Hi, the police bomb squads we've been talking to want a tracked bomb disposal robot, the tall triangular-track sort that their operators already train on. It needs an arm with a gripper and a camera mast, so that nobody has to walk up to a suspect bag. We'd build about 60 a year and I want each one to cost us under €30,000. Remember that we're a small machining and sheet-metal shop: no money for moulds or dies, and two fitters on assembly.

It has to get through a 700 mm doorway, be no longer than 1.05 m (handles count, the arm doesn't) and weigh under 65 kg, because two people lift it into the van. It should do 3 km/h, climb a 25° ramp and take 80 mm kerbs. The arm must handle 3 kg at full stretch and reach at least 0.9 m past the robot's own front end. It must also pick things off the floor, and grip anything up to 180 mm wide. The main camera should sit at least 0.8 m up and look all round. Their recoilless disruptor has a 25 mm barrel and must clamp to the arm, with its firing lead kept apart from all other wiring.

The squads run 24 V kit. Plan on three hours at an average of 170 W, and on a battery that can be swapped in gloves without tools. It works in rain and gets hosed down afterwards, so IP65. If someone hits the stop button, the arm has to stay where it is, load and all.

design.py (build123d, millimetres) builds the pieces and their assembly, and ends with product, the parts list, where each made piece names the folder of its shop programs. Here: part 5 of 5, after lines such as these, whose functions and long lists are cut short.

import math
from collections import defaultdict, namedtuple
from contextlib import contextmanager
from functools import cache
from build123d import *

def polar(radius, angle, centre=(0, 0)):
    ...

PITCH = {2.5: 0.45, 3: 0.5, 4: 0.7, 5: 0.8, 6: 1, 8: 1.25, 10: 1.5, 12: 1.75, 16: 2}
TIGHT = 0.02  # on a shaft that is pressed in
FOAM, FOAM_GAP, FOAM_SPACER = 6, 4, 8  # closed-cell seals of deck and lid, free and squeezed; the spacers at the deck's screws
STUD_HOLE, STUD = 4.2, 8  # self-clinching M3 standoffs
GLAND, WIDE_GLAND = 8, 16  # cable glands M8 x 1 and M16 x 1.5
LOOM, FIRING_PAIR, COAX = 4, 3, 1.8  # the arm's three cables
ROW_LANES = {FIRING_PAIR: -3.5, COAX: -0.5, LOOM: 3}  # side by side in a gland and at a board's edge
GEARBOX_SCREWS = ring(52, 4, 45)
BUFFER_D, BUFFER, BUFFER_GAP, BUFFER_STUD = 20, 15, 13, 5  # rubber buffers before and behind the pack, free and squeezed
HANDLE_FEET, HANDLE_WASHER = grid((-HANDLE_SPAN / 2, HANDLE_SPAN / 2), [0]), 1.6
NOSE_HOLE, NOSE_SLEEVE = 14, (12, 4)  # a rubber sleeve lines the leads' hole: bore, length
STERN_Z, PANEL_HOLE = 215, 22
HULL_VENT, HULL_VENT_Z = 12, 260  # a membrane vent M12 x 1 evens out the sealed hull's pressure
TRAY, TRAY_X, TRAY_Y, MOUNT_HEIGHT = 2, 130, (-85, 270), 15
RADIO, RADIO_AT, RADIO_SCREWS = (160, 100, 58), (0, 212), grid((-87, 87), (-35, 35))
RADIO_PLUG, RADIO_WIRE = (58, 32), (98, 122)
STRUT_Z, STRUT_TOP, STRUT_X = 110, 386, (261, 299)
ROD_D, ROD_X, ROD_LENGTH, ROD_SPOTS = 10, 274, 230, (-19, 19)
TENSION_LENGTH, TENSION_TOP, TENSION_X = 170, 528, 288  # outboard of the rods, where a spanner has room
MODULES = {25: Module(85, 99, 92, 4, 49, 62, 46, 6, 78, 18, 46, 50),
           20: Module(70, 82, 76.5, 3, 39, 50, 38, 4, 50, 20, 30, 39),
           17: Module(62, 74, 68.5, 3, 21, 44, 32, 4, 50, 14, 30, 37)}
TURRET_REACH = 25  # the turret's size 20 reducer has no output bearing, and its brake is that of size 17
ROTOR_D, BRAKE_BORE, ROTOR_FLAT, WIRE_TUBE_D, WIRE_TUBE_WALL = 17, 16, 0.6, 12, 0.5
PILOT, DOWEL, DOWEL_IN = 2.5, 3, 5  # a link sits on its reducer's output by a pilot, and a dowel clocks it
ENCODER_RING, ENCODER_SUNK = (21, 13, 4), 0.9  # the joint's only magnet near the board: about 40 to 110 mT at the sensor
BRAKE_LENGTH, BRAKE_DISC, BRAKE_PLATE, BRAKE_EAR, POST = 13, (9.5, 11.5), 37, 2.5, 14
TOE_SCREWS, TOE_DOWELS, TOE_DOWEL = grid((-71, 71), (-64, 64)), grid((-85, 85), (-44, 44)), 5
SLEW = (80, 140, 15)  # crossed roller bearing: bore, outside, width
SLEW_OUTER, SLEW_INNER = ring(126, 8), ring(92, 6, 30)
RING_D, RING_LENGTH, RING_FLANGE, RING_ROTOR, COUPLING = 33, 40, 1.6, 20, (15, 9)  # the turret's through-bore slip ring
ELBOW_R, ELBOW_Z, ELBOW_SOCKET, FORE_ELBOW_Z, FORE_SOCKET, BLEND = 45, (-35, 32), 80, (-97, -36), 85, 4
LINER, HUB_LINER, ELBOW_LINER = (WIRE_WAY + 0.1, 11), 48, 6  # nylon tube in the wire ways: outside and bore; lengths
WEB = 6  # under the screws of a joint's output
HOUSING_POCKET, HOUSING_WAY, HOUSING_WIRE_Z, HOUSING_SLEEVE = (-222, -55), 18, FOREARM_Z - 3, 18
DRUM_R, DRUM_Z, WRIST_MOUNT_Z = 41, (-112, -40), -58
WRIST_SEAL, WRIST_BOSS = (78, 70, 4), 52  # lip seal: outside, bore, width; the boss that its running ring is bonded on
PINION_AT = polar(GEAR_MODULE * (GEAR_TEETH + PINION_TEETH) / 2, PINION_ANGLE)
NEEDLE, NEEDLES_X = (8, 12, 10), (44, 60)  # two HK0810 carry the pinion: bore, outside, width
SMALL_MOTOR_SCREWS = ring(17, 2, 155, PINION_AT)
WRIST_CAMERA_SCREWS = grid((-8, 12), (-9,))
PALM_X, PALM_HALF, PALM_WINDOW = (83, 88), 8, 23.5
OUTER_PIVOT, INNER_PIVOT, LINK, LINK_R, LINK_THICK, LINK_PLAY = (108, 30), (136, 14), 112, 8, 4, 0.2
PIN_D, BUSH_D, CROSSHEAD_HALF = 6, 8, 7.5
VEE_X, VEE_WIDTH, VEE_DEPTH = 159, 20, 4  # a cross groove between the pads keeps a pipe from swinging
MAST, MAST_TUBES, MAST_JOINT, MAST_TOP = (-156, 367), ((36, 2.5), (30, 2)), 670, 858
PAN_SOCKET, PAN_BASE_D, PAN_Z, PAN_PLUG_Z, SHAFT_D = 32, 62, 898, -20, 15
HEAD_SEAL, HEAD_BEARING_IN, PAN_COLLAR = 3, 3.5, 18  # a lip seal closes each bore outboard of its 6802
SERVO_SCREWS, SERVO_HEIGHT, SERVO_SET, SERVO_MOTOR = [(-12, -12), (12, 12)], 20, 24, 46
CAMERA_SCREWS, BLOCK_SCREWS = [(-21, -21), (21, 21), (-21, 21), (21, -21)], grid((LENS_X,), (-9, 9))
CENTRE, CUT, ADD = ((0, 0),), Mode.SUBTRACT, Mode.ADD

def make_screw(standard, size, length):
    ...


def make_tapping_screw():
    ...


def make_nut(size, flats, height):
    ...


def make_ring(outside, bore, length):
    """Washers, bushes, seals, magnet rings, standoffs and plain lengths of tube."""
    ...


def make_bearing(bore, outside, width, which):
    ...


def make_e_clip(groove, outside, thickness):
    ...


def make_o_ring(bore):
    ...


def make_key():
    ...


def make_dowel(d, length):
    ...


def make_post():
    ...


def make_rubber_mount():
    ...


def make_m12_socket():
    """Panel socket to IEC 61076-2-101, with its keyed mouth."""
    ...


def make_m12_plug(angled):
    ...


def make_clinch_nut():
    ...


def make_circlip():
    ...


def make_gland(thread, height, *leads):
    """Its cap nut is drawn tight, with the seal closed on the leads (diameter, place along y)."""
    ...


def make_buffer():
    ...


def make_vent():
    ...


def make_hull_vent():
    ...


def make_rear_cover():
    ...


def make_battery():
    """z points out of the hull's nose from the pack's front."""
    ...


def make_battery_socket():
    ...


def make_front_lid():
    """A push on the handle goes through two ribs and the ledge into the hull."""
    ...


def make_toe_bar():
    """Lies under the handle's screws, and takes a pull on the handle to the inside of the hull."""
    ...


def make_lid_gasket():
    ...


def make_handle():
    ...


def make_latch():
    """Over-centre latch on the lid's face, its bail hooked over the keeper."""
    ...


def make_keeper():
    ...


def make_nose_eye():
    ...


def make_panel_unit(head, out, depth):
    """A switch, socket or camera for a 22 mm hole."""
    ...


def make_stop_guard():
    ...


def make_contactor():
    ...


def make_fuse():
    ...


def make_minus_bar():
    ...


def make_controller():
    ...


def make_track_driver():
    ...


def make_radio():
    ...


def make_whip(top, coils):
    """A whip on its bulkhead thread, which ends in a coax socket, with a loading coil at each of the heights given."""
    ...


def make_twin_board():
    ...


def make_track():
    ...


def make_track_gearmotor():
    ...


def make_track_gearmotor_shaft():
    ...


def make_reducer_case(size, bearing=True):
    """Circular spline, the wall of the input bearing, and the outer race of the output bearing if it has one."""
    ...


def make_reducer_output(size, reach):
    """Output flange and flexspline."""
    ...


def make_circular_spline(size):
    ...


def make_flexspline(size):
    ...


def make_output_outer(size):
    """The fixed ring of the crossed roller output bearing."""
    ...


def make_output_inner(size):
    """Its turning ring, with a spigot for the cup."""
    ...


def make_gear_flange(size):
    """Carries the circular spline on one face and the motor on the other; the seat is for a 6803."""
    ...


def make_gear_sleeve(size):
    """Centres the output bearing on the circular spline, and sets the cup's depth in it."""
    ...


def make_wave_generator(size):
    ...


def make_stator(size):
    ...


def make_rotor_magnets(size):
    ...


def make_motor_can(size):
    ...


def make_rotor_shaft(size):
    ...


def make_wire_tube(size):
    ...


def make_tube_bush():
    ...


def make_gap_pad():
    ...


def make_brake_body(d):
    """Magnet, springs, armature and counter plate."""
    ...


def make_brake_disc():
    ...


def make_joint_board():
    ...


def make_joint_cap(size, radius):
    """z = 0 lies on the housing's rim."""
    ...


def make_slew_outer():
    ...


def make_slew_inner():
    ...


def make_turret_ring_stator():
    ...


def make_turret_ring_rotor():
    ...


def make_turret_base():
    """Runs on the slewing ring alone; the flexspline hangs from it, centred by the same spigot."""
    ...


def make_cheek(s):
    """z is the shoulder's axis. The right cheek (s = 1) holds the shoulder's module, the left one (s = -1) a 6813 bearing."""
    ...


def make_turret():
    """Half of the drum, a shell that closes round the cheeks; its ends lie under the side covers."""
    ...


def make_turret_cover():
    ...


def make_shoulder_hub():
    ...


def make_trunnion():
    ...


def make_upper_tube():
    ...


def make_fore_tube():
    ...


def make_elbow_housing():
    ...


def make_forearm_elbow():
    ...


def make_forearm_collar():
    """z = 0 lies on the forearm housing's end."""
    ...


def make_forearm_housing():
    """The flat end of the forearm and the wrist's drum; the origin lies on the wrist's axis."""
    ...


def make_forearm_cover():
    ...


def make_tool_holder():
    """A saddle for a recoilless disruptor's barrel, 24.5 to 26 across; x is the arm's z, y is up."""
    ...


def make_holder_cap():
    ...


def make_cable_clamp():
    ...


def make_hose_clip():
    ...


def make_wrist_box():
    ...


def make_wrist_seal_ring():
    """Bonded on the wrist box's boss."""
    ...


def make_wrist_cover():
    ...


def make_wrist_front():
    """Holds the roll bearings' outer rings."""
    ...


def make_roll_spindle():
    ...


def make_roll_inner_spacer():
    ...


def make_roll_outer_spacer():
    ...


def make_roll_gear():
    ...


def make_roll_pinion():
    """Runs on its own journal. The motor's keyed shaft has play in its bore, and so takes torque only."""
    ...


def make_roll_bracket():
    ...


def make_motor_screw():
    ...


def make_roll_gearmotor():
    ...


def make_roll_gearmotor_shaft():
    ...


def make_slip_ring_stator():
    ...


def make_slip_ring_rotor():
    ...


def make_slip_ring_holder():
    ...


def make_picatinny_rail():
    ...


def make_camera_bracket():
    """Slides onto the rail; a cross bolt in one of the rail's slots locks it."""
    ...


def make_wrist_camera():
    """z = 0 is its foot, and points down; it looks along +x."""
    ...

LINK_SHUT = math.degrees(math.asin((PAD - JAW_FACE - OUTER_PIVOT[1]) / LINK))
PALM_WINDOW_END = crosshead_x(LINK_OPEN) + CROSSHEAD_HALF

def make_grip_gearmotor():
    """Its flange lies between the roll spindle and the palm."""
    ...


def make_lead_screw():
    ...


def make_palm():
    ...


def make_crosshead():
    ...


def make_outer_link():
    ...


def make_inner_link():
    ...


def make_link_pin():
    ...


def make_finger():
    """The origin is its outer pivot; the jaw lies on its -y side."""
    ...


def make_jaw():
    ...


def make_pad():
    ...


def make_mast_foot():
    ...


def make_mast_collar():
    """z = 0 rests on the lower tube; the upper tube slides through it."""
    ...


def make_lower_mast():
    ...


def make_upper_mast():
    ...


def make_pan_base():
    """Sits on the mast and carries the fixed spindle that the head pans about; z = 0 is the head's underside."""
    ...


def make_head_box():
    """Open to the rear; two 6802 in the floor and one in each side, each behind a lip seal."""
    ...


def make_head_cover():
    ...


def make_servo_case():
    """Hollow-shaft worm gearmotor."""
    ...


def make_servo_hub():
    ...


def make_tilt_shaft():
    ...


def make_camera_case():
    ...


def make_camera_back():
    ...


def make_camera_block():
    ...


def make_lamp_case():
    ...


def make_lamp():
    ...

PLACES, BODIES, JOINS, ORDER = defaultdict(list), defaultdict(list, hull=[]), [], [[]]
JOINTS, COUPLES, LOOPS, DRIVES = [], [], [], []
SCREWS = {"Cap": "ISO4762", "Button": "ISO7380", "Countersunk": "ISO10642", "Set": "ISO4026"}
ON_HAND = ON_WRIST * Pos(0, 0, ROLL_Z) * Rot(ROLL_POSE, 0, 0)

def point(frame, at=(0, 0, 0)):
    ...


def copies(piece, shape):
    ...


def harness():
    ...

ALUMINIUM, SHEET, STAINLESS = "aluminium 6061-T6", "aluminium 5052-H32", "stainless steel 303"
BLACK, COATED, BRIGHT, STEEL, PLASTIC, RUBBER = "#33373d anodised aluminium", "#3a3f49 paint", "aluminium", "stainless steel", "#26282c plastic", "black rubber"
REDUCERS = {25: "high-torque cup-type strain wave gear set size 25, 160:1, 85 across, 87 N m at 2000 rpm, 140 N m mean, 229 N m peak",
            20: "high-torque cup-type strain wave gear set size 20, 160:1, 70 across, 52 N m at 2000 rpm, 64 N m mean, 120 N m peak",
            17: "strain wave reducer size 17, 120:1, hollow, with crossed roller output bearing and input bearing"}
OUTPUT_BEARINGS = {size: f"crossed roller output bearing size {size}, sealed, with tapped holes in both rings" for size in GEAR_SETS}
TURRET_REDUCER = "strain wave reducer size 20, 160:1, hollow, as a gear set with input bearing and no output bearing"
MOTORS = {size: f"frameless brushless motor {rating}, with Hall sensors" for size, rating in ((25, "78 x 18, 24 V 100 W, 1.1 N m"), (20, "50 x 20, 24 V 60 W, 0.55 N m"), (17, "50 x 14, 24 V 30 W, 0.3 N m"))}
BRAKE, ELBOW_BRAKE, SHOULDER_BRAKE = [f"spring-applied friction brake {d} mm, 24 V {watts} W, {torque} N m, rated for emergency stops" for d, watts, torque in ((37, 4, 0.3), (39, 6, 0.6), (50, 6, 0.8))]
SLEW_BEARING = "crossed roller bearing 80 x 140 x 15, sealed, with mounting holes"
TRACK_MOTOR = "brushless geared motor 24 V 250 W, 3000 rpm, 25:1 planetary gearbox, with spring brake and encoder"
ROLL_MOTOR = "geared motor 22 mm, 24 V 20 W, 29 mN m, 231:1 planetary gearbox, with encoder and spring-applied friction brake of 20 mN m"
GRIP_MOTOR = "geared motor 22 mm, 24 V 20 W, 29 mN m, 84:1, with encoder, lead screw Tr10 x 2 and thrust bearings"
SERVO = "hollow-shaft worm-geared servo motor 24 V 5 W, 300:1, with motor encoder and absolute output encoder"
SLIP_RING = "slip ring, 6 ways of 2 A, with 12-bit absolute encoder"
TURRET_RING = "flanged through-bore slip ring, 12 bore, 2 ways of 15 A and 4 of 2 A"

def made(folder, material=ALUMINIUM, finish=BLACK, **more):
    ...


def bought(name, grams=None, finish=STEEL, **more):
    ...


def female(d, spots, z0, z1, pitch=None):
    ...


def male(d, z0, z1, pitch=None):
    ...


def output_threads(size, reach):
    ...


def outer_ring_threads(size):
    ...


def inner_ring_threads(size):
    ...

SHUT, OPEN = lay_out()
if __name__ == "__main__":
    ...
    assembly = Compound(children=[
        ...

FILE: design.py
        *copies("Rotor shaft 20", make_rotor_shaft(20)),  # Rotor shaft 20
        *copies("Motor can 20", make_motor_can(20)),  # Motor can 20
        *copies("Gear flange 20", make_gear_flange(20)),  # Gear flange 20
        *copies("Gear sleeve 20", make_gear_sleeve(20)),  # Gear sleeve 20
        *copies("Joint board", make_joint_board()),  # Joint board
        *copies("Rear cover", make_rear_cover()),  # Rear cover
        *copies("Turret base", make_turret_base()),  # Turret base
        *copies("Right cheek", make_cheek(1)),  # Right cheek
        *copies("Left cheek", make_cheek(-1)),  # Left cheek
        *copies("Turret", make_turret()),  # Turret
        *copies("Shoulder hub", make_shoulder_hub()),  # Shoulder hub
        *copies("Wire tube 25", make_wire_tube(25)),  # Wire tube 25
        *copies("Rotor shaft 25", make_rotor_shaft(25)),  # Rotor shaft 25
        *copies("Motor can 25", make_motor_can(25)),  # Motor can 25
        *copies("Gear flange 25", make_gear_flange(25)),  # Gear flange 25
        *copies("Gear sleeve 25", make_gear_sleeve(25)),  # Gear sleeve 25
        *copies("Trunnion", make_trunnion()),  # Trunnion
        *copies("Turret cover", make_turret_cover()),  # Turret cover
        *copies("Upper arm tube", make_upper_tube()),  # Upper arm tube
        *copies("Elbow housing", make_elbow_housing()),  # Elbow housing
        *copies("Joint cap 20", make_joint_cap(20, ELBOW_R)),  # Joint cap 20
        *copies("Forearm elbow", make_forearm_elbow()),  # Forearm elbow
        *copies("Forearm tube", make_fore_tube()),  # Forearm tube
        *copies("Cable clamp", make_cable_clamp()),  # Cable clamp
        *copies("Forearm housing", make_forearm_housing()),  # Forearm housing
        *copies("Forearm collar", make_forearm_collar()),  # Forearm collar
        *copies("Wire tube 17", make_wire_tube(17)),  # Wire tube 17
        *copies("Rotor shaft 17", make_rotor_shaft(17)),  # Rotor shaft 17
        *copies("Motor can 17", make_motor_can(17)),  # Motor can 17
        *copies("Joint cap 17", make_joint_cap(17, DRUM_R)),  # Joint cap 17

        *copies("Forearm cover", make_forearm_cover()),  # Forearm cover
        *copies("Tool holder", make_tool_holder()),  # Tool holder
        *copies("Holder cap", make_holder_cap()),  # Holder cap
        *copies("Wrist box", make_wrist_box()),  # Wrist box
        *copies("Wrist seal ring", make_wrist_seal_ring()),  # Wrist seal ring
        *copies("Roll gear", make_roll_gear()),  # Roll gear
        *copies("Roll spindle", make_roll_spindle()),  # Roll spindle
        *copies("Wrist front", make_wrist_front()),  # Wrist front
        *copies("Roll inner spacer", make_roll_inner_spacer()),  # Roll inner spacer
        *copies("Roll outer spacer", make_roll_outer_spacer()),  # Roll outer spacer
        *copies("Slip ring holder", make_slip_ring_holder()),  # Slip ring holder
        *copies("Roll motor bracket", make_roll_bracket()),  # Roll motor bracket
        *copies("Roll pinion", make_roll_pinion()),  # Roll pinion
        *copies("Camera bracket", make_camera_bracket()),  # Camera bracket
        *copies("Wrist cover", make_wrist_cover()),  # Wrist cover
        *copies("Twin board", make_twin_board()),  # Twin board
        *copies("Palm", make_palm()),  # Palm
        *copies("Crosshead", make_crosshead()),  # Crosshead
        *copies("Outer link", make_outer_link()),  # Outer link
        *copies("Inner link", make_inner_link()),  # Inner link
        *copies("Finger", make_finger()),  # Finger
        *copies("Jaw", make_jaw()),  # Jaw
        *copies("Pad", make_pad()),  # Pad
        *copies("Link pin", make_link_pin()),  # Link pin
        *copies("Mast foot", make_mast_foot()),  # Mast foot
        *copies("Lower mast", make_lower_mast()),  # Lower mast
        *copies("Mast collar", make_mast_collar()),  # Mast collar
        *copies("Upper mast", make_upper_mast()),  # Upper mast
        *copies("Pan base", make_pan_base()),  # Pan base
        *copies("Head box", make_head_box()),  # Head box
        *copies("Tilt shaft", make_tilt_shaft()),  # Tilt shaft
        *copies("Camera case", make_camera_case()),  # Camera case
        *copies("Camera back", make_camera_back()),  # Camera back
        *copies("Lamp case", make_lamp_case()),  # Lamp case
        *copies("Head cover", make_head_cover()),  # Head cover
        *copies("Front lid", make_front_lid()),  # Front lid
        *copies("Toe bar", make_toe_bar()),  # Toe bar
        *copies("Lid gasket", make_lid_gasket()),  # Lid gasket
        *copies("Handle", make_handle()),  # Handle
        *copies("Clinch nut", make_clinch_nut()),  # Clinch nut
        *copies("Latch keeper", make_keeper()),  # Latch keeper
        *copies("Tapping screw", make_tapping_screw()),  # Tapping screw
        *copies("Nose lamp", make_nose_eye()),  # Nose lamp
        *copies("Nose camera", make_nose_eye()),  # Nose camera
        *copies("Battery socket", make_battery_socket()),  # Battery socket
        *copies("Pack buffer", make_buffer()),  # Pack buffer
        *copies("Handle washer", make_ring(18, 6.4, HANDLE_WASHER)),  # Handle washer
        *copies("Track gearmotor", make_track_gearmotor()),  # Track gearmotor
        *copies("Track gearmotor shaft", make_track_gearmotor_shaft()),  # Track gearmotor shaft
        *copies("Bearing 6005 outer", make_bearing(25, 47, 12, "outer")),  # Bearing 6005 outer
        *copies("Bearing 6005 inner", make_bearing(25, 47, 12, "inner")),  # Bearing 6005 inner
        *copies("Drive seal", make_ring(42, 32, 7)),  # Drive seal
        *copies("Drive key", make_key()),  # Drive key
        *copies("Bearing 6002 outer", make_bearing(15, 32, 9, "outer")),  # Bearing 6002 outer
        *copies("Bearing 6002 inner", make_bearing(15, 32, 9, "inner")),  # Bearing 6002 inner
        *copies("Bearing 3200 outer", make_bearing(10, 30, 14, "outer")),  # Bearing 3200 outer
        *copies("Bearing 3200 inner", make_bearing(10, 30, 14, "inner")),  # Bearing 3200 inner
        *copies("Roller washer", make_ring(15, 5.3, 1.2)),  # Roller washer
        *copies("Circlip 30", make_circlip()),  # Circlip 30
        *copies("Tension screw", make_screw("ROD", 10, TENSION_LENGTH)),  # Tension screw
        *copies("Lock nut M10", make_nut(10, 16, 5)),  # Lock nut M10
        *copies("Nut M10", make_nut(10, 16, 8.4)),  # Nut M10
        *copies("Guide rod", make_ring(ROD_D - TIGHT, 0, ROD_LENGTH)),  # Guide rod
        *copies("Track", make_track()),  # Track
        *copies("Rubber mount", make_rubber_mount()),  # Rubber mount
        *copies("Clinch standoff", make_ring(STUD_HOLE, 3, STUD)),  # Clinch standoff
        *copies("Contactor", make_contactor()),  # Contactor
        *copies("Main fuse", make_fuse()),  # Main fuse
        *copies("Board fuse", make_fuse()),  # Board fuse
        *copies("Arm fuse", make_fuse()),  # Arm fuse
        *copies("Minus bar", make_minus_bar()),  # Minus bar
        *copies("Controller", make_controller()),  # Controller
        *copies("Track driver", make_track_driver()),  # Track driver
        *copies("Stop guard", make_stop_guard()),  # Stop guard
        *copies("Stop button", make_panel_unit(40, 30, 36)),  # Stop button
        *copies("Panel nut", make_nut(PANEL_HOLE, 27, 5)),  # Panel nut
        *copies("Key switch", make_panel_unit(18, 18, 36)),  # Key switch
        *copies("Rear camera", make_panel_unit(24, 12, 30)),  # Rear camera
        *copies("Charging socket", make_panel_unit(26, 14, 24)),  # Charging socket
        *copies("Reducer 20 circular spline", make_circular_spline(20)),  # Reducer 20 circular spline
        *copies("Reducer 20 flexspline", make_flexspline(20)),  # Reducer 20 flexspline
        *copies("Reducer 20 wave generator", make_wave_generator(20)),  # Reducer 20 wave generator
        *copies("Output bearing 20 outer", make_output_outer(20)),  # Output bearing 20 outer
        *copies("Output bearing 20 inner", make_output_inner(20)),  # Output bearing 20 inner
        *copies("Motor 20 rotor", make_rotor_magnets(20)),  # Motor 20 rotor
        *copies("Bearing 6803 outer", make_bearing(17, 26, 5, "outer")),  # Bearing 6803 outer
        *copies("Bearing 6803 inner", make_bearing(17, 26, 5, "inner")),  # Bearing 6803 inner
        *copies("Lead sleeve", make_ring(4.7, 3.2, 6)),  # Lead sleeve
        *copies("Motor 20 stator", make_stator(20)),  # Motor 20 stator
        *copies("Brake body", make_brake_body(MODULES[17].brake)),  # Brake body
        *copies("Brake disc", make_brake_disc()),  # Brake disc
        *copies("Elbow brake body", make_brake_body(MODULES[20].brake)),  # Elbow brake body
        *copies("Elbow brake disc", make_brake_disc()),  # Elbow brake disc
        *copies("Shoulder brake body", make_brake_body(MODULES[25].brake)),  # Shoulder brake body
        *copies("Shoulder brake disc", make_brake_disc()),  # Shoulder brake disc
        *copies("Board post", make_post()),  # Board post
        *copies("Output encoder ring", make_ring(*ENCODER_RING)),  # Output encoder ring
        *copies("Encoder sleeve", make_ring(ENCODER_RING[1] + 0.15, WIRE_TUBE_D - 0.15, ENCODER_RING[2])),  # Encoder sleeve
        *copies("Turret reducer case", make_reducer_case(20, False)),  # Turret reducer case
        *copies("Turret reducer output", make_reducer_output(20, TURRET_REACH)),  # Turret reducer output
        *copies("Turret reducer wave generator", make_wave_generator(20)),  # Turret reducer wave generator
        *copies("Turret slip ring stator", make_turret_ring_stator()),  # Turret slip ring stator
        *copies("Turret slip ring rotor", make_turret_ring_rotor()),  # Turret slip ring rotor
        *copies("Coupling sleeve", make_ring(COUPLING[0] + 0.3, WIRE_TUBE_D - 0.3, COUPLING[1])),  # Coupling sleeve
        *copies("Split gland", make_gland(WIDE_GLAND, 18, *ROW_LANES.items())),  # Split gland
        *copies("Dowel 3x10", make_dowel(DOWEL, 10)),  # Dowel 3x10
        *copies("Dowel 5x12", make_dowel(TOE_DOWEL, 12)),  # Dowel 5x12
        *copies("Turret bearing outer", make_slew_outer()),  # Turret bearing outer
        *copies("Turret bearing inner", make_slew_inner()),  # Turret bearing inner
        *copies("Cable gland 4", make_gland(GLAND, 12, (4, 0))),  # Cable gland 4
        *copies("Cable gland 3", make_gland(GLAND, 12, (3, 0))),  # Cable gland 3
        *copies("Gland nut", make_nut(GLAND, 11, 2.5)),  # Gland nut
        *copies("Socket nut", make_nut(12, 15, 3)),  # Socket nut
        *copies("Deck spacer", make_ring(FOAM_SPACER, 4.3, FOAM_GAP)),  # Deck spacer
        *copies("Radio O-ring", make_o_ring(32)),  # Radio O-ring
        *copies("Radio", make_radio()),  # Radio
        *copies("M12 plug", make_m12_plug(False)),  # M12 plug
        *copies("M12 socket", make_m12_socket()),  # M12 socket
        *copies("Joint sleeve", make_ring(16.2, 11, WEB)),  # Joint sleeve
        *copies("Hub liner", make_ring(*LINER, HUB_LINER)),  # Hub liner
        *copies("Elbow liner", make_ring(*LINER, ELBOW_LINER)),  # Elbow liner
        *copies("Housing sleeve", make_ring(HOUSING_WAY + 0.2, 14, HOUSING_SLEEVE)),  # Housing sleeve
        *copies("Shoulder seal", make_ring(93, 85, 4)),  # Shoulder seal
        *copies("Vent plug", make_vent()),  # Vent plug
        *copies("Hull vent", make_hull_vent()),  # Hull vent
        *copies("Nose sleeve", make_ring(NOSE_HOLE + 0.2, *NOSE_SLEEVE)),  # Nose sleeve
        *copies("Wire tube bush", make_tube_bush()),  # Wire tube bush
        *copies("Thermal pad", make_gap_pad()),  # Thermal pad
        *copies("Reducer 25 circular spline", make_circular_spline(25)),  # Reducer 25 circular spline
        *copies("Reducer 25 flexspline", make_flexspline(25)),  # Reducer 25 flexspline
        *copies("Reducer 25 wave generator", make_wave_generator(25)),  # Reducer 25 wave generator
        *copies("Output bearing 25 outer", make_output_outer(25)),  # Output bearing 25 outer
        *copies("Output bearing 25 inner", make_output_inner(25)),  # Output bearing 25 inner
        *copies("Motor 25 rotor", make_rotor_magnets(25)),  # Motor 25 rotor
        *copies("Motor 25 stator", make_stator(25)),  # Motor 25 stator
        *copies("Bearing 6813 outer", make_bearing(65, 85, 10, "outer")),  # Bearing 6813 outer
        *copies("Bearing 6813 inner", make_bearing(65, 85, 10, "inner")),  # Bearing 6813 inner
        *copies("Cap O-ring 20", make_o_ring(80.5)),  # Cap O-ring 20
        *copies("Elbow seal", make_ring(78, 70, 4)),  # Elbow seal
        *copies("Wrist seal", make_ring(*WRIST_SEAL)),  # Wrist seal
        *copies("Hose clip", make_hose_clip()),  # Hose clip
        *copies("Clamp sleeve", make_ring(7.2, FIRING_PAIR, 14)),  # Clamp sleeve
        *copies("Reducer 17 case", make_reducer_case(17)),  # Reducer 17 case
        *copies("Reducer 17 output", make_reducer_output(17, MODULES[17].reach)),  # Reducer 17 output
        *copies("Reducer 17 wave generator", make_wave_generator(17)),  # Reducer 17 wave generator
        *copies("Motor 17 rotor", make_rotor_magnets(17)),  # Motor 17 rotor
        *copies("Motor 17 stator", make_stator(17)),  # Motor 17 stator
        *copies("Cap O-ring 17", make_o_ring(72.5)),  # Cap O-ring 17
        *copies("M12 angled plug", make_m12_plug(True)),  # M12 angled plug
        *copies("Parking socket", make_m12_socket()),  # Parking socket
        *copies("Bearing 6806 outer", make_bearing(30, 42, 7, "outer")),  # Bearing 6806 outer
        *copies("Bearing 6806 inner", make_bearing(30, 42, 7, "inner")),  # Bearing 6806 inner
        *copies("Needle bearing", make_ring(NEEDLE[1], NEEDLE[0], NEEDLE[2])),  # Needle bearing
        *copies("Slip ring stator", make_slip_ring_stator()),  # Slip ring stator
        *copies("Slip ring rotor", make_slip_ring_rotor()),  # Slip ring rotor
        *copies("Roll gearmotor", make_roll_gearmotor()),  # Roll gearmotor
        *copies("Roll gearmotor shaft", make_roll_gearmotor_shaft()),  # Roll gearmotor shaft
        *copies("Motor screw", make_motor_screw()),  # Motor screw
        *copies("Picatinny rail", make_picatinny_rail()),  # Picatinny rail
        *copies("Wrist camera", make_wrist_camera()),  # Wrist camera
        *copies("Nut M3", make_nut(3, 5.5, 2.4)),  # Nut M3
        *copies("Grip gearmotor", make_grip_gearmotor()),  # Grip gearmotor
        *copies("Lead screw", make_lead_screw()),  # Lead screw
        *copies("Bush", make_ring(BUSH_D + 2 * TIGHT, PIN_D, 2 * PALM_HALF)),  # Bush
        *copies("E-clip 5", make_e_clip(5, 11, 0.7)),  # E-clip 5
        *copies("Long whip", make_whip(670, (230, 444))),  # Long whip
        *copies("Short whip", make_whip(380, (330,))),  # Short whip
        *copies("Mast plug", make_ring(MAST_TUBES[1][0] - 2 * MAST_TUBES[1][1] + 0.4, 0, 10)),  # Mast plug
        *copies("Bearing 6802 outer", make_bearing(15, 24, 5, "outer")),  # Bearing 6802 outer
        *copies("Bearing 6802 inner", make_bearing(15, 24, 5, "inner")),  # Bearing 6802 inner
        *copies("Pan seal", make_ring(24, PAN_COLLAR, HEAD_SEAL)),  # Pan seal
        *copies("Tilt seal", make_ring(24, SHAFT_D, HEAD_SEAL)),  # Tilt seal
        *copies("Servo case", make_servo_case()),  # Servo case
        *copies("Servo hub", make_servo_hub()),  # Servo hub
        *copies("Camera window", make_ring(31.8, 0, 2)),  # Camera window
        *copies("Camera block", make_camera_block()),  # Camera block
        *copies("Head lamp", make_lamp()),  # Head lamp
        *copies("Battery", make_battery()),  # Battery
        *copies("Latch", make_latch()),  # Latch
        *copies("Button screw M3x12", make_screw("ISO7380", 3, 12)),  # Button screw M3x12
        *copies("Button screw M3x8", make_screw("ISO7380", 3, 8)),  # Button screw M3x8
        *copies("Button screw M4x12", make_screw("ISO7380", 4, 12)),  # Button screw M4x12
        *copies("Button screw M4x8", make_screw("ISO7380", 4, 8)),  # Button screw M4x8
        *copies("Button screw M5x10", make_screw("ISO7380", 5, 10)),  # Button screw M5x10
        *copies("Cap screw M3x10", make_screw("ISO4762", 3, 10)),  # Cap screw M3x10
        *copies("Cap screw M3x16", make_screw("ISO4762", 3, 16)),  # Cap screw M3x16
        *copies("Cap screw M3x30", make_screw("ISO4762", 3, 30)),  # Cap screw M3x30
        *copies("Cap screw M3x35", make_screw("ISO4762", 3, 35)),  # Cap screw M3x35
        *copies("Cap screw M3x6", make_screw("ISO4762", 3, 6)),  # Cap screw M3x6
        *copies("Cap screw M4x10", make_screw("ISO4762", 4, 10)),  # Cap screw M4x10
        *copies("Cap screw M4x14", make_screw("ISO4762", 4, 14)),  # Cap screw M4x14
        *copies("Cap screw M4x16", make_screw("ISO4762", 4, 16)),  # Cap screw M4x16
        *copies("Cap screw M4x20", make_screw("ISO4762", 4, 20)),  # Cap screw M4x20
        *copies("Cap screw M4x40", make_screw("ISO4762", 4, 40)),  # Cap screw M4x40
        *copies("Cap screw M4x8", make_screw("ISO4762", 4, 8)),  # Cap screw M4x8
        *copies("Cap screw M5x10", make_screw("ISO4762", 5, 10)),  # Cap screw M5x10
        *copies("Cap screw M5x12", make_screw("ISO4762", 5, 12)),  # Cap screw M5x12
        *copies("Cap screw M5x16", make_screw("ISO4762", 5, 16)),  # Cap screw M5x16
        *copies("Cap screw M5x25", make_screw("ISO4762", 5, 25)),  # Cap screw M5x25
        *copies("Cap screw M5x8", make_screw("ISO4762", 5, 8)),  # Cap screw M5x8
        *copies("Cap screw M6x12", make_screw("ISO4762", 6, 12)),  # Cap screw M6x12
        *copies("Cap screw M6x20", make_screw("ISO4762", 6, 20)),  # Cap screw M6x20
        *copies("Cap screw M6x25", make_screw("ISO4762", 6, 25)),  # Cap screw M6x25
        *copies("Cap screw M6x30", make_screw("ISO4762", 6, 30)),  # Cap screw M6x30
        *copies("Cap screw M8x20", make_screw("ISO4762", 8, 20)),  # Cap screw M8x20
        *copies("Cap screw M8x25", make_screw("ISO4762", 8, 25)),  # Cap screw M8x25
        *copies("Cap screw M8x30", make_screw("ISO4762", 8, 30)),  # Cap screw M8x30
        *copies("Cap screw M8x40", make_screw("ISO4762", 8, 40)),  # Cap screw M8x40
        *copies("Cap screw M8x90", make_screw("ISO4762", 8, 90)),  # Cap screw M8x90
        *copies("Countersunk screw M3x10", make_screw("ISO10642", 3, 10)),  # Countersunk screw M3x10
        *copies("Countersunk screw M3x16", make_screw("ISO10642", 3, 16)),  # Countersunk screw M3x16
        *copies("Countersunk screw M3x20", make_screw("ISO10642", 3, 20)),  # Countersunk screw M3x20
        *copies("Countersunk screw M3x8", make_screw("ISO10642", 3, 8)),  # Countersunk screw M3x8
        *copies("Countersunk screw M4x14", make_screw("ISO10642", 4, 14)),  # Countersunk screw M4x14
        *copies("Countersunk screw M4x20", make_screw("ISO10642", 4, 20)),  # Countersunk screw M4x20
        *copies("Countersunk screw M4x8", make_screw("ISO10642", 4, 8)),  # Countersunk screw M4x8
        *copies("Countersunk screw M6x25", make_screw("ISO10642", 6, 25)),  # Countersunk screw M6x25
        *copies("Countersunk screw M8x20", make_screw("ISO10642", 8, 20)),  # Countersunk screw M8x20
        *copies("Set screw M4x4", make_screw("ISO4026", 4, 4)),  # Set screw M4x4
        *copies("Set screw M4x6", make_screw("ISO4026", 4, 6)),  # Set screw M4x6
        *copies("Set screw M5x16", make_screw("ISO4026", 5, 16)),  # Set screw M5x16
        *copies("Set screw M5x6", make_screw("ISO4026", 5, 6)),  # Set screw M5x6
        *copies("Set screw M6x12", make_screw("ISO4026", 6, 12)),  # Set screw M6x12
    ])

    product = {
        "name": "Tracked bomb disposal robot",
        "yearly": 60,
        "pieces": {
            "Hull wrap": made("hull_wrap", SHEET, COATED),
            "Hull side": made("hull_side", SHEET, COATED),
            "Battery shelf": made("battery_shelf", SHEET, COATED),
            "Pack guide": made("pack_guide", SHEET, COATED),
            "Deck frame": made("deck_frame", SHEET, COATED),
            "Accessory rail": made("accessory_rail", "aluminium 6063-T6", BRIGHT),
            "Stern weight": made("stern_weight", "steel C45", "blackened steel"),
            "Nose lamp housing": made("nose_lamp_housing", "PA12", PLASTIC),
            "Motor plate": made("motor_plate", finish=BRIGHT),
            "Bearing carrier": made("bearing_carrier"),
            "Drive shaft": made("drive_shaft", "alloy steel 42CrMo4", "blackened steel"),
            "Seal sleeve": made("seal_sleeve", STAINLESS, STEEL),
            "Drive hub": made("drive_hub"),
            "Sprocket": made("sprocket"),
            "End washer": made("end_washer", STAINLESS, STEEL),
            "Axle boss": made("axle_boss"),
            "Idler hub": made("idler_hub"),
            "Idler spacer": made("idler_spacer", finish=BRIGHT),
            "Idler axle": made("idler_axle", STAINLESS, STEEL),
            "Side frame": made("side_frame"),
            "Roller axle": made("roller_axle", "aluminium 7075-T6"),
            "Roller": made("roller", "acetal (POM)", "light grey plastic"),
            "Strut hub": made("strut_hub"),
            "Strut": made("strut", threads=[{"male": False, "d": 10, "pitch": PITCH[10], "from": [0, STRUT_TOP, TENSION_X], "to": [0, STRUT_TOP - 32, TENSION_X]}]),
            "Strut cover": made("strut_cover", SHEET),
            "Strut head": made("strut_head"),
            "Electronics tray": made("electronics_tray", SHEET, BRIGHT),
            "Power board": made("power_board", "FR4", "green plastic"),
            "Deck gasket": made("deck_gasket", "foam", RUBBER),
            "Deck": made("deck"),
            "Wire tube 20": made("wire_tube_20", "stainless steel 304", STEEL),
            "Rotor shaft 20": made("rotor_shaft_20", "steel C45", "blackened steel"),
            "Motor can 20": made("motor_can_20", finish=BRIGHT),
            "Gear flange 20": made("gear_flange_20", "aluminium 7075-T6", BRIGHT),
            "Gear sleeve 20": made("gear_sleeve_20"),
            "Joint board": made("joint_board", "FR4", "green plastic"),
            "Rear cover": made("rear_cover", SHEET, COATED),
            "Turret base": made("turret_base"),
            "Right cheek": made("right_cheek"),
            "Left cheek": made("left_cheek"),
            "Turret": made("turret", "PA12", "#33373d plastic"),
            "Shoulder hub": made("shoulder_hub"),
            "Wire tube 25": made("wire_tube_25", "stainless steel 304", STEEL),
            "Rotor shaft 25": made("rotor_shaft_25", "steel C45", "blackened steel"),
            "Motor can 25": made("motor_can_25", finish=BRIGHT),
            "Gear flange 25": made("gear_flange_25", "aluminium 7075-T6", BRIGHT),
            "Gear sleeve 25": made("gear_sleeve_25"),
            "Trunnion": made("trunnion", finish=BRIGHT),
            "Turret cover": made("turret_cover", SHEET),
            "Upper arm tube": made("upper_arm_tube"),
            "Elbow housing": made("elbow_housing"),
            "Joint cap 20": made("joint_cap_20"),
            "Forearm elbow": made("forearm_elbow"),
            "Forearm tube": made("forearm_tube"),
            "Cable clamp": made("cable_clamp"),
            "Forearm housing": made("forearm_housing"),
            "Forearm collar": made("forearm_collar", finish=BRIGHT),
            "Wire tube 17": made("wire_tube_17", "stainless steel 304", STEEL),
            "Rotor shaft 17": made("rotor_shaft_17", "steel C45", "blackened steel"),
            "Motor can 17": made("motor_can_17", finish=BRIGHT),
            "Joint cap 17": made("joint_cap_17"),
            "Forearm cover": made("forearm_cover", SHEET),
            "Tool holder": made("tool_holder", finish=BRIGHT),
            "Holder cap": made("holder_cap", finish=BRIGHT),
            "Wrist box": made("wrist_box"),
            "Wrist seal ring": made("wrist_seal_ring"),
            "Roll gear": made("roll_gear", "alloy steel 42CrMo4", "blackened steel"),
            "Roll spindle": made("roll_spindle", STAINLESS, STEEL),
            "Wrist front": made("wrist_front"),
            "Roll inner spacer": made("roll_inner_spacer", finish=BRIGHT),
            "Roll outer spacer": made("roll_outer_spacer", finish=BRIGHT),
            "Slip ring holder": made("slip_ring_holder", "PA12", PLASTIC),
            "Roll motor bracket": made("roll_motor_bracket", finish=BRIGHT),
            "Roll pinion": made("roll_pinion", "case-hardening steel 16MnCr5", "blackened steel"),
            "Camera bracket": made("camera_bracket", "PA12", PLASTIC),
            "Wrist cover": made("wrist_cover", SHEET),
            "Twin board": made("twin_board", "FR4", "green plastic"),
            "Palm": made("palm", "aluminium 7075-T6"),
            "Crosshead": made("crosshead", "phosphor bronze", "bronze"),
            "Outer link": made("outer_link", "aluminium 7075-T6"),
            "Inner link": made("inner_link", "aluminium 7075-T6"),
            "Finger": made("finger", "aluminium 7075-T6"),
            "Jaw": made("jaw", "aluminium 7075-T6"),
            "Pad": made("pad", "rubber EPDM", RUBBER),
            "Link pin": made("link_pin", STAINLESS, STEEL),
            "Mast foot": made("mast_foot"),
            "Lower mast": made("lower_mast", finish=BRIGHT),
            "Mast collar": made("mast_collar", finish=BRIGHT),
            "Upper mast": made("upper_mast", finish=BRIGHT),
            "Pan base": made("pan_base"),
            "Head box": made("head_box"),
            "Tilt shaft": made("tilt_shaft"),
            "Camera case": made("camera_case"),
            "Camera back": made("camera_back", SHEET),
            "Lamp case": made("lamp_case"),
            "Head cover": made("head_cover", SHEET),
            "Front lid": made("front_lid", finish=COATED),
            "Toe bar": made("toe_bar", finish=BRIGHT),
            "Lid gasket": made("lid_gasket", "foam", RUBBER),
            "Handle": made("handle", "stainless steel 304", STEEL),
            "Clinch nut": bought("CLINCH M4"),
            "Latch keeper": bought("stainless keeper plate for an over-centre latch", 15),
            "Tapping screw": bought("TAPPING 2.9x9.5"),
            "Nose lamp": bought("sealed LED lamp 14 mm, 12 V 1 W", 5, "white plastic"),
            "Nose camera": bought("sealed camera 14 mm, 12 V 0.6 W", 6, "light grey plastic"),
            "Battery socket": bought("floating blind-mate battery socket, 2 x 60 A and 4 signals", 30, PLASTIC),
            "Pack buffer": bought("rubber buffer 20 x 15 with an M4 stud", 9, RUBBER, material="rubber NR", threads=male(4, 0, -BUFFER_STUD)),
            "Handle washer": bought("wide washer DIN 9021 M6", 3),
            "Track gearmotor": bought(TRACK_MOTOR, 1950, BLACK, threads=female(5, GEARBOX_SCREWS, 0, -10)),
            "Track gearmotor shaft": bought(TRACK_MOTOR, 75),
            "Bearing 6005 outer": bought("BEARING 6005"),
            "Bearing 6005 inner": bought("BEARING 6005"),
            "Drive seal": bought("lip seal 32 x 42 x 7", 7, RUBBER, material="rubber NBR"),
            "Drive key": bought("parallel key DIN 6885 A 8 x 7 x 25", 10),
            "Bearing 6002 outer": bought("ball bearing 6002-2RS, 15 x 32 x 9", 21),
            "Bearing 6002 inner": bought("ball bearing 6002-2RS, 15 x 32 x 9", 10),
            "Bearing 3200 outer": bought("ball bearing 3200-2RS, 10 x 30 x 14", 34),
            "Bearing 3200 inner": bought("ball bearing 3200-2RS, 10 x 30 x 14", 15),
            "Roller washer": bought("wide washer DIN 9021 M5", 1.5),
            "Circlip 30": bought("internal circlip DIN 472 30 x 1.2", 2),
            "Tension screw": bought(f"ROD M10x{TENSION_LENGTH}"),
            "Lock nut M10": bought("ISO4035 M10"),
            "Nut M10": bought("ISO4032 M10"),
            "Guide rod": bought("hardened and ground stainless linear shaft 10 f7 x 230", 140, "chrome"),
            "Track": bought("corded rubber track 80 x 42 x 57, endless belt with inner guide lugs", 2750, "#34373c rubber", material="rubber NR"),
            "Rubber mount": bought("anti-vibration mount 20 x 15, M4 both ends", 12, RUBBER, threads=female(4, CENTRE, 0, 6.5) + female(4, CENTRE, MOUNT_HEIGHT, MOUNT_HEIGHT - 6.5)),
            "Clinch standoff": bought(f"STANDOFF M3x{STUD}"),
            "Contactor": bought("DC contactor 100 A, coil 24 V 2 W", 190, PLASTIC),
            "Main fuse": bought("MIDI fuse 60 A 32 V in its holder", 50, PLASTIC),
            "Board fuse": bought("blade fuse 10 A 32 V in a holder with studs", 30, PLASTIC),
            "Arm fuse": bought("blade fuse 15 A 32 V in a holder with studs", 30, PLASTIC),
            "Minus bar": bought("insulated bus bar 100 A with four M5 studs", 55, PLASTIC),
            "Controller": bought("embedded controller with CAN, video encoder and tilt sensor, 5 V 10 W", 280, BRIGHT),
            "Track driver": bought("dual brushless driver 24 V 2 x 30 A, with CAN, and an enable input that feeds its brake outputs", 450, "blue paint"),
            "Stop guard": bought("guard collar for a 22 mm stop button", 25, "yellow plastic"),
            "Stop button": bought("emergency stop button 22 mm, two break contacts, 24 V 6 A", 55, "red plastic", threads=male(PANEL_HOLE, 0, -14, 1.5)),
            "Panel nut": bought("panel nut M22 x 1.5", 8, threads=female(PANEL_HOLE, CENTRE, 0, 5, 1.5)),
            "Key switch": bought("key switch 22 mm, 24 V 6 A", 50, STEEL, threads=male(PANEL_HOLE, 0, -14, 1.5)),
            "Rear camera": bought("sealed panel camera 22 mm, 12 V 0.6 W", 35, PLASTIC, threads=male(PANEL_HOLE, 0, -14, 1.5)),
            "Charging socket": bought("charging socket 22 mm with cap, 30 V 10 A", 30, PLASTIC, threads=male(PANEL_HOLE, 0, -14, 1.5)),
            "Reducer 20 circular spline": bought(REDUCERS[20], 130),
            "Reducer 20 flexspline": bought(REDUCERS[20], 55),
            "Reducer 20 wave generator": bought(REDUCERS[20], 95),
            "Output bearing 20 outer": bought(OUTPUT_BEARINGS[20], 165, threads=outer_ring_threads(20)),
            "Output bearing 20 inner": bought(OUTPUT_BEARINGS[20], 105, threads=inner_ring_threads(20)),
            "Motor 20 rotor": bought(MOTORS[20], 35),
            "Bearing 6803 outer": bought("BEARING 6803"),
            "Bearing 6803 inner": bought("BEARING 6803"),
            "Lead sleeve": bought("rubber grommet sleeve 3.2 x 4.7 x 6", 0.1, RUBBER, material="rubber EPDM"),
            "Motor 20 stator": bought(MOTORS[20], 115, "copper"),
            "Brake body": bought(BRAKE, 70),
            "Brake disc": bought(BRAKE, 10),
            "Elbow brake body": bought(ELBOW_BRAKE, 80),
            "Elbow brake disc": bought(ELBOW_BRAKE, 10),
            "Shoulder brake body": bought(SHOULDER_BRAKE, 140),
            "Shoulder brake disc": bought(SHOULDER_BRAKE, 10),
            "Board post": bought(f"hexagon standoff M3 x {POST}, male-female", 2, "brass", threads=male(3, 0, -6) + female(3, CENTRE, POST, POST - 7)),
            "Output encoder ring": bought("sintered encoder magnet ring 21 x 13 x 4, N42, two poles", 7),
            "Encoder sleeve": bought("rubber sleeve 11.85 x 13.15 x 4", 0.1, RUBBER, material="rubber EPDM"),
            "Turret reducer case": bought(TURRET_REDUCER, 220),
            "Turret reducer output": bought(TURRET_REDUCER, 150, threads=output_threads(20, TURRET_REACH)),
            "Turret reducer wave generator": bought(TURRET_REDUCER, 90),
            "Turret slip ring stator": bought(TURRET_RING, 55, PLASTIC),
            "Turret slip ring rotor": bought(TURRET_RING, 25, PLASTIC),
            "Coupling sleeve": bought("rubber sleeve 11.7 x 15.3 x 9", 0.8, RUBBER, material="rubber EPDM"),
            "Split gland": bought("cable gland M16 x 1.5, IP68, with O-ring and a slit three-hole seal for leads of 4, 3 and 1.8 with plugs", 20, threads=male(WIDE_GLAND, 0, -6, 1.5)),
            "Dowel 3x10": bought("ISO2338 3x10"),
            "Dowel 5x12": bought("ISO2338 5x12"),
            "Turret bearing outer": bought(SLEW_BEARING, 620),
            "Turret bearing inner": bought(SLEW_BEARING, 490, threads=female(5, SLEW_INNER, SLEW[2] + 2, 2)),
            "Cable gland 4": bought("cable gland M8 x 1, IP68, with O-ring and a seal for 4 mm cable", 6, threads=male(GLAND, 0, -6, 1)),
            "Cable gland 3": bought("cable gland M8 x 1, IP68, with O-ring and a seal for 3 mm cable", 6, threads=male(GLAND, 0, -6, 1)),
            "Gland nut": bought("gland lock nut M8 x 1", 1, threads=female(GLAND, CENTRE, 0, 2.5, 1)),
            "Socket nut": bought("lock nut M12 x 1", 2, threads=female(12, CENTRE, 0, 3, 1)),
            "Deck spacer": bought("aluminium spacer 4.3 x 8 x 4", 0.4, BRIGHT),
            "Radio O-ring": bought("ORING 32x1.5", finish=RUBBER, material="rubber NBR"),
            "Radio": bought("radio modem IP67 with video link, 12 V 10 W", 650, BLACK, threads=[{"male": True, "d": 12, "pitch": 1, "from": [RADIO_PLUG[0], -RADIO[1] / 2 - 10, RADIO_PLUG[1]], "to": [RADIO_PLUG[0], -RADIO[1] / 2 - 3, RADIO_PLUG[1]]}]),
            "M12 plug": bought("M12 plug, keyed, 8 poles, 2 A", 20, threads=female(12, CENTRE, 4, 10, 1)),
            "M12 socket": bought("M12 panel socket, keyed, 8 poles, 2 A", 12, threads=male(12, 0, -6, 1) + male(12, 10, 3, 1)),
            "Joint sleeve": bought("rubber grommet sleeve 11 x 16.2 x 6", 1, RUBBER, material="rubber EPDM"),
            "Hub liner": bought("nylon cable bush, thin-walled, 11 x 12.1 x 48", 1.1, PLASTIC, material="PA6"),
            "Elbow liner": bought("nylon cable bush, thin-walled, 11 x 12.1 x 6", 0.14, PLASTIC, material="PA6"),
            "Housing sleeve": bought("rubber grommet sleeve 14 x 18.2 x 18", 2.2, RUBBER, material="rubber EPDM"),
            "Shoulder seal": bought("lip seal 85 x 93 x 4", 8, RUBBER, material="rubber NBR"),
            "Vent plug": bought("membrane vent plug IP67 for a 6 mm hole", 1),
            "Hull vent": bought("screw-in membrane vent M12 x 1, IP67, with O-ring, 2 l/min at 7 kPa", 3, PLASTIC, threads=male(HULL_VENT, 0, -10, 1)),
            "Nose sleeve": bought("rubber grommet sleeve 12 x 14.2 x 4", 0.2, RUBBER, material="rubber EPDM"),
            "Wire tube bush": bought("dry-running plastic plain bush 12 x 13 x 10", 0.3, PLASTIC, material="acetal (POM)"),
            "Thermal pad": bought("soft thermal gap pad 14 x 14 x 8, 5 W/mK, self-adhesive", 5, "light grey plastic", material="silicone"),
            "Reducer 25 circular spline": bought(REDUCERS[25], 205),
            "Reducer 25 flexspline": bought(REDUCERS[25], 70),
            "Reducer 25 wave generator": bought(REDUCERS[25], 145),
            "Output bearing 25 outer": bought(OUTPUT_BEARINGS[25], 300, threads=outer_ring_threads(25)),
            "Output bearing 25 inner": bought(OUTPUT_BEARINGS[25], 220, threads=inner_ring_threads(25)),
            "Motor 25 rotor": bought(MOTORS[25], 45),
            "Motor 25 stator": bought(MOTORS[25], 295, "copper"),
            "Bearing 6813 outer": bought("ball bearing 6813-2RS, 65 x 85 x 10", 75),
            "Bearing 6813 inner": bought("ball bearing 6813-2RS, 65 x 85 x 10", 50),
            "Cap O-ring 20": bought("ORING 80.5x1.5", finish=RUBBER, material="rubber NBR"),
            "Elbow seal": bought("lip seal 70 x 78 x 4", 6, RUBBER, material="rubber NBR"),
            "Wrist seal": bought("lip seal 70 x 78 x 4", 6, RUBBER, material="rubber NBR"),
            "Hose clip": bought("stainless worm-drive hose clip 50 mm", 18),
            "Clamp sleeve": bought("rubber grommet sleeve 3 x 7.2 x 14", 0.5, RUBBER, material="rubber EPDM"),
            "Reducer 17 case": bought(REDUCERS[17], 270),
            "Reducer 17 output": bought(REDUCERS[17], 125, threads=output_threads(17, MODULES[17].reach)),
            "Reducer 17 wave generator": bought(REDUCERS[17], 65),
            "Motor 17 rotor": bought(MOTORS[17], 25),
            "Motor 17 stator": bought(MOTORS[17], 75, "copper"),
            "Cap O-ring 17": bought("ORING 72.5x1.5", finish=RUBBER, material="rubber NBR"),
            "M12 angled plug": bought("M12 angled plug, B-coded, screened, 2 poles, 4 A", 22, threads=female(12, CENTRE, 4, 10, 1)),
            "Parking socket": bought("M12 blind parking socket, B-coded, without contacts", 10, threads=male(12, 0, -6, 1) + male(12, 10, 3, 1)),
            "Bearing 6806 outer": bought("ball bearing 6806-2RS, 30 x 42 x 7", 16),
            "Bearing 6806 inner": bought("ball bearing 6806-2RS, 30 x 42 x 7", 10),
            "Needle bearing": bought("drawn cup needle bearing HK0810, 8 x 12 x 10", 3),
            "Slip ring stator": bought(SLIP_RING, 18, PLASTIC),
            "Slip ring rotor": bought(SLIP_RING, 4, PLASTIC),
            "Roll gearmotor": bought(ROLL_MOTOR, 150, threads=female(2.5, [(x - PINION_AT[0], y - PINION_AT[1]) for x, y in SMALL_MOTOR_SCREWS], 0, -5)),

            "Roll gearmotor shaft": bought(ROLL_MOTOR, 10),
            "Motor screw": bought("ISO4762 M2.5x8"),
            "Picatinny rail": bought("Picatinny rail MIL-STD-1913, 160 mm", 55, BLACK),
            "Wrist camera": bought("sealed colour camera IP67, 12 V 2 W", 170, BLACK, threads=female(4, WRIST_CAMERA_SCREWS, 0, -8)),
            "Nut M3": bought("ISO4032 M3"),
            "Grip gearmotor": bought(GRIP_MOTOR, 175),
            "Lead screw": bought(GRIP_MOTOR, 30, threads=male(10, PALM_WINDOW_END - 0.5, PALM_X[1] - 0.4, 2)),
            "Bush": bought("bronze bush 6 x 8 x 16", 3, "bronze"),
            "E-clip 5": bought("DIN6799 5"),
            "Long whip": bought("glass-fibre whip antenna 670 mm, for video, on a sealed bulkhead base with SMA socket", 90, threads=male(10, 0, -16)),
            "Short whip": bought("glass-fibre whip antenna 380 mm, for control, on a sealed bulkhead base with SMA socket", 60, threads=male(10, 0, -16)),
            "Mast plug": bought("rubber bung for a 26 mm bore", 6, RUBBER, material="rubber EPDM"),
            "Bearing 6802 outer": bought("ball bearing 6802-2RS, 15 x 24 x 5", 4.5),
            "Bearing 6802 inner": bought("ball bearing 6802-2RS, 15 x 24 x 5", 2.5),
            "Pan seal": bought("lip seal 18 x 24 x 3", 1, RUBBER, material="rubber NBR"),
            "Tilt seal": bought("lip seal 15 x 24 x 3", 1.5, RUBBER, material="rubber NBR"),
            "Servo case": bought(SERVO, 90, threads=female(3, SERVO_SCREWS, 0, 8)),
            "Servo hub": bought(SERVO, 25, "brass", threads=[{"male": False, "d": 4, "pitch": PITCH[4], "from": [11, 0, SERVO_SET], "to": [SHAFT_D / 2, 0, SERVO_SET]}]),
            "Camera window": bought("glass disc 32 x 2", 4, "clear", material="glass"),
            "Camera block": bought("zoom camera block, 12 V 3 W", 110, "light grey plastic", threads=female(3, BLOCK_SCREWS, 0, 7)),
            "Head lamp": bought("sealed LED spot lamp 22 mm, 12 V 3 W", 25, "white plastic"),
            "Battery": bought("lithium battery pack 25.2 V 30 Ah with protection board and thermistor", 5000, PLASTIC),
            "Latch": bought("stainless over-centre latch clip, 52 x 90 base", 160),
            **{name: bought(f"{SCREWS[name.split()[0]]} {name.split()[2]}") for name in PLACES if " screw M" in name},
        },
        "bodies": BODIES,
        # Glue is retaining compound on round seats, epoxy in the arm's sockets and under the wrist's seal ring, and sealant under lamps, vents, lid gasket and the forearm's gland.
        # The joint modules' flanges and the faces between the rings of a gear set lie on liquid gasket
        # All screws go in with thread locker, which seals those in outer walls; covers without a drawn seal and the stern weight lie on liquid gasket
        "joins": JOINS,
        "joints": JOINTS,
        "loops": LOOPS,
        "couples": COUPLES,
        "stops": [{"joint": "grip", "at": SHUT, "between": ["Pad-1", "Pad-3"]}, {"joint": "grip", "at": OPEN, "between": ["Crosshead-1", "Palm-1"]}],
        # Ranges are each joint's own; the controller also keeps the arm off the hull, the tracks and the mast.
        "drives": DRIVES,
        "carries": [{"on": ["Jaw-1", "Jaw-2"], "newtons": 30}],
        "tools": [{"on": "Palm-1", "at": point(ON_HAND, (polar(LINK, LINK_SHUT, OUTER_PIVOT)[0] + VEE_X, 0, 0)), "payload_kg": 3}],
        # Rails
        #   Battery, 25.2 V: pack > blind-mate socket > 60 A fuse > contactor, in 10 mm2.
        #     A 10 mm2 link > 10 A board fuse > 2.5 mm2 > power board. The charging socket reaches this rail through a fuse and a blocking diode.
        #   Switched, 25.2 V: contactor > track driver, 2 x 25 A peak > 10 mm2 > 15 A arm fuse > 2.5 mm2 > power board, where a suppressor holds it under 35 V;
        #     from there a 12 A fuse > arm loom, and a 2 A fuse > mast cable.
        #   Returns: the track driver in 10 mm2, and the minus pin of each of the power board's two inlets in 2.5 mm2 > minus bar > 10 mm2 > socket > pack.
        #   12 V, 3 A, and 5 V, 3 A: the power board's converters, behind the key switch and ahead of the contactor.
        #   12 V feeds the radio, and through a fuse each the cameras and lamps of arm, mast and nose; 5 V feeds the controller.
        # Stop circuit
        #   Key switch > stop button > watchdog relay > LIVE. LIVE feeds the contactor's coil, the arm's brake coils and bridge enables, the track driver's enable and
        #   brake supply, and the firing channel. When it opens, all of these lose their current, whatever a running motor feeds into the switched rail.
        # Firing channel
        #   LIVE > 0.25 A fuse > arming key on the stern > 1 kohm, 2 W > arming relay > 2200 uF > 10 ohm > firing relay > firing lead.
        #   The capacitor is ready in 7 s, and gives 2.3 A that dies away in 25 ms, 1 J at most. A shorted lead then draws 29 mA, 0.85 W in the 1 kohm.
        #   At rest the arming relay empties the capacitor, and the firing relay parts both cores from the robot and shorts them together.
        #   The firing lead is one screened twisted pair, 2 x 0.25 mm2. It starts on the robot's only JST VH plug, whose housing goes on after threading,
        #     and runs through the slip ring's bore and the wire tubes to its B-coded plug under the forearm. It has no joint, and meets no other board.
        # Drives; the controller commands them over one CAN bus
        #   Track motors with their brakes and encoders: track driver, one 8 mm hybrid lead each.
        #   Turret, shoulder, elbow, wrist: the joint board on each module, 8 A peak, on two 6.5 A contacts a phase. It has a 3 mm lead to the stator,
        #     a 2 mm lead to its Hall sensors and a 1.5 mm lead to the brake, and reads the output's encoder ring.
        #     The brakes may close at full speed. They slip at 48, 128, 96 and 36 N m at the joint, over the loads and under the gears' peaks of 90, 229, 120 and 54.
        #   The arm loom, 4 mm, goes from board to board: loose PTFE cores, 2 x 0.5 mm2 for each pole and four of 0.14 mm2 (12 V, LIVE, CAN),
        #     on three plugs under 9 mm that pass the wire tubes. It crosses the turret's axis by a slip ring, and is sheathed between the turret's two glands.
        #   Roll motor, its encoder and the slip ring's angle: wrist twin board, bridge A, 2.5 mm lead; its brake, which holds 14 N m at the hand: 1.5 mm lead.
        #   Grip motor and its encoder: bridge B, through the slip ring.
        #   Pan and tilt motors with their motor and output encoders: head twin board, bridges A and B, 2 mm leads. The mast cable feeds that board,
        #     as loose cores from the pan base on.
        #   The twin boards measure each motor's current and set its limit: up to 1 A for roll and grip, which sets the grip's force, and 0.4 A for pan and tilt.
        #     A motor whose count stands still at the limit is switched off; the roll brake closes first, and screw and worms hold by themselves.
        # Sensors and lamps
        #   Wrist camera: wrist twin board. Head camera and lamps: head twin board, through the tilt shaft.
        #   Nose camera and lamps: power board. Rear camera and radio: controller. Whips: radio, 3 mm coax. The tilt sensor is in the controller.
        "cables": harness(),
        "order": ORDER[0],
        "show": [
            {"move": {"pan": -60, "tilt": -40, "right track": 120, "left track": 120, "shoulder": 12}, "seconds": 1.3},
            {"move": {"pan": 15, "roll": -62, "wrist": -15, "shoulder": 1}, "seconds": 1.2},
            {"move": {"grip": -16}, "seconds": 0.8},
            {"move": {"shoulder": 45, "elbow": 10, "wrist": 10, "tilt": -15}, "seconds": 1.3},
            {"move": {"turret": 50, "roll": 120, "pan": 50, "right track": 0, "left track": 0}, "seconds": 1.4},
        ],
        "spec": {"grams": 62000, "volts": 24, "watts": 170, "ip": 65, "run_hours": 3, "size": [None, None, 1003]},
    }
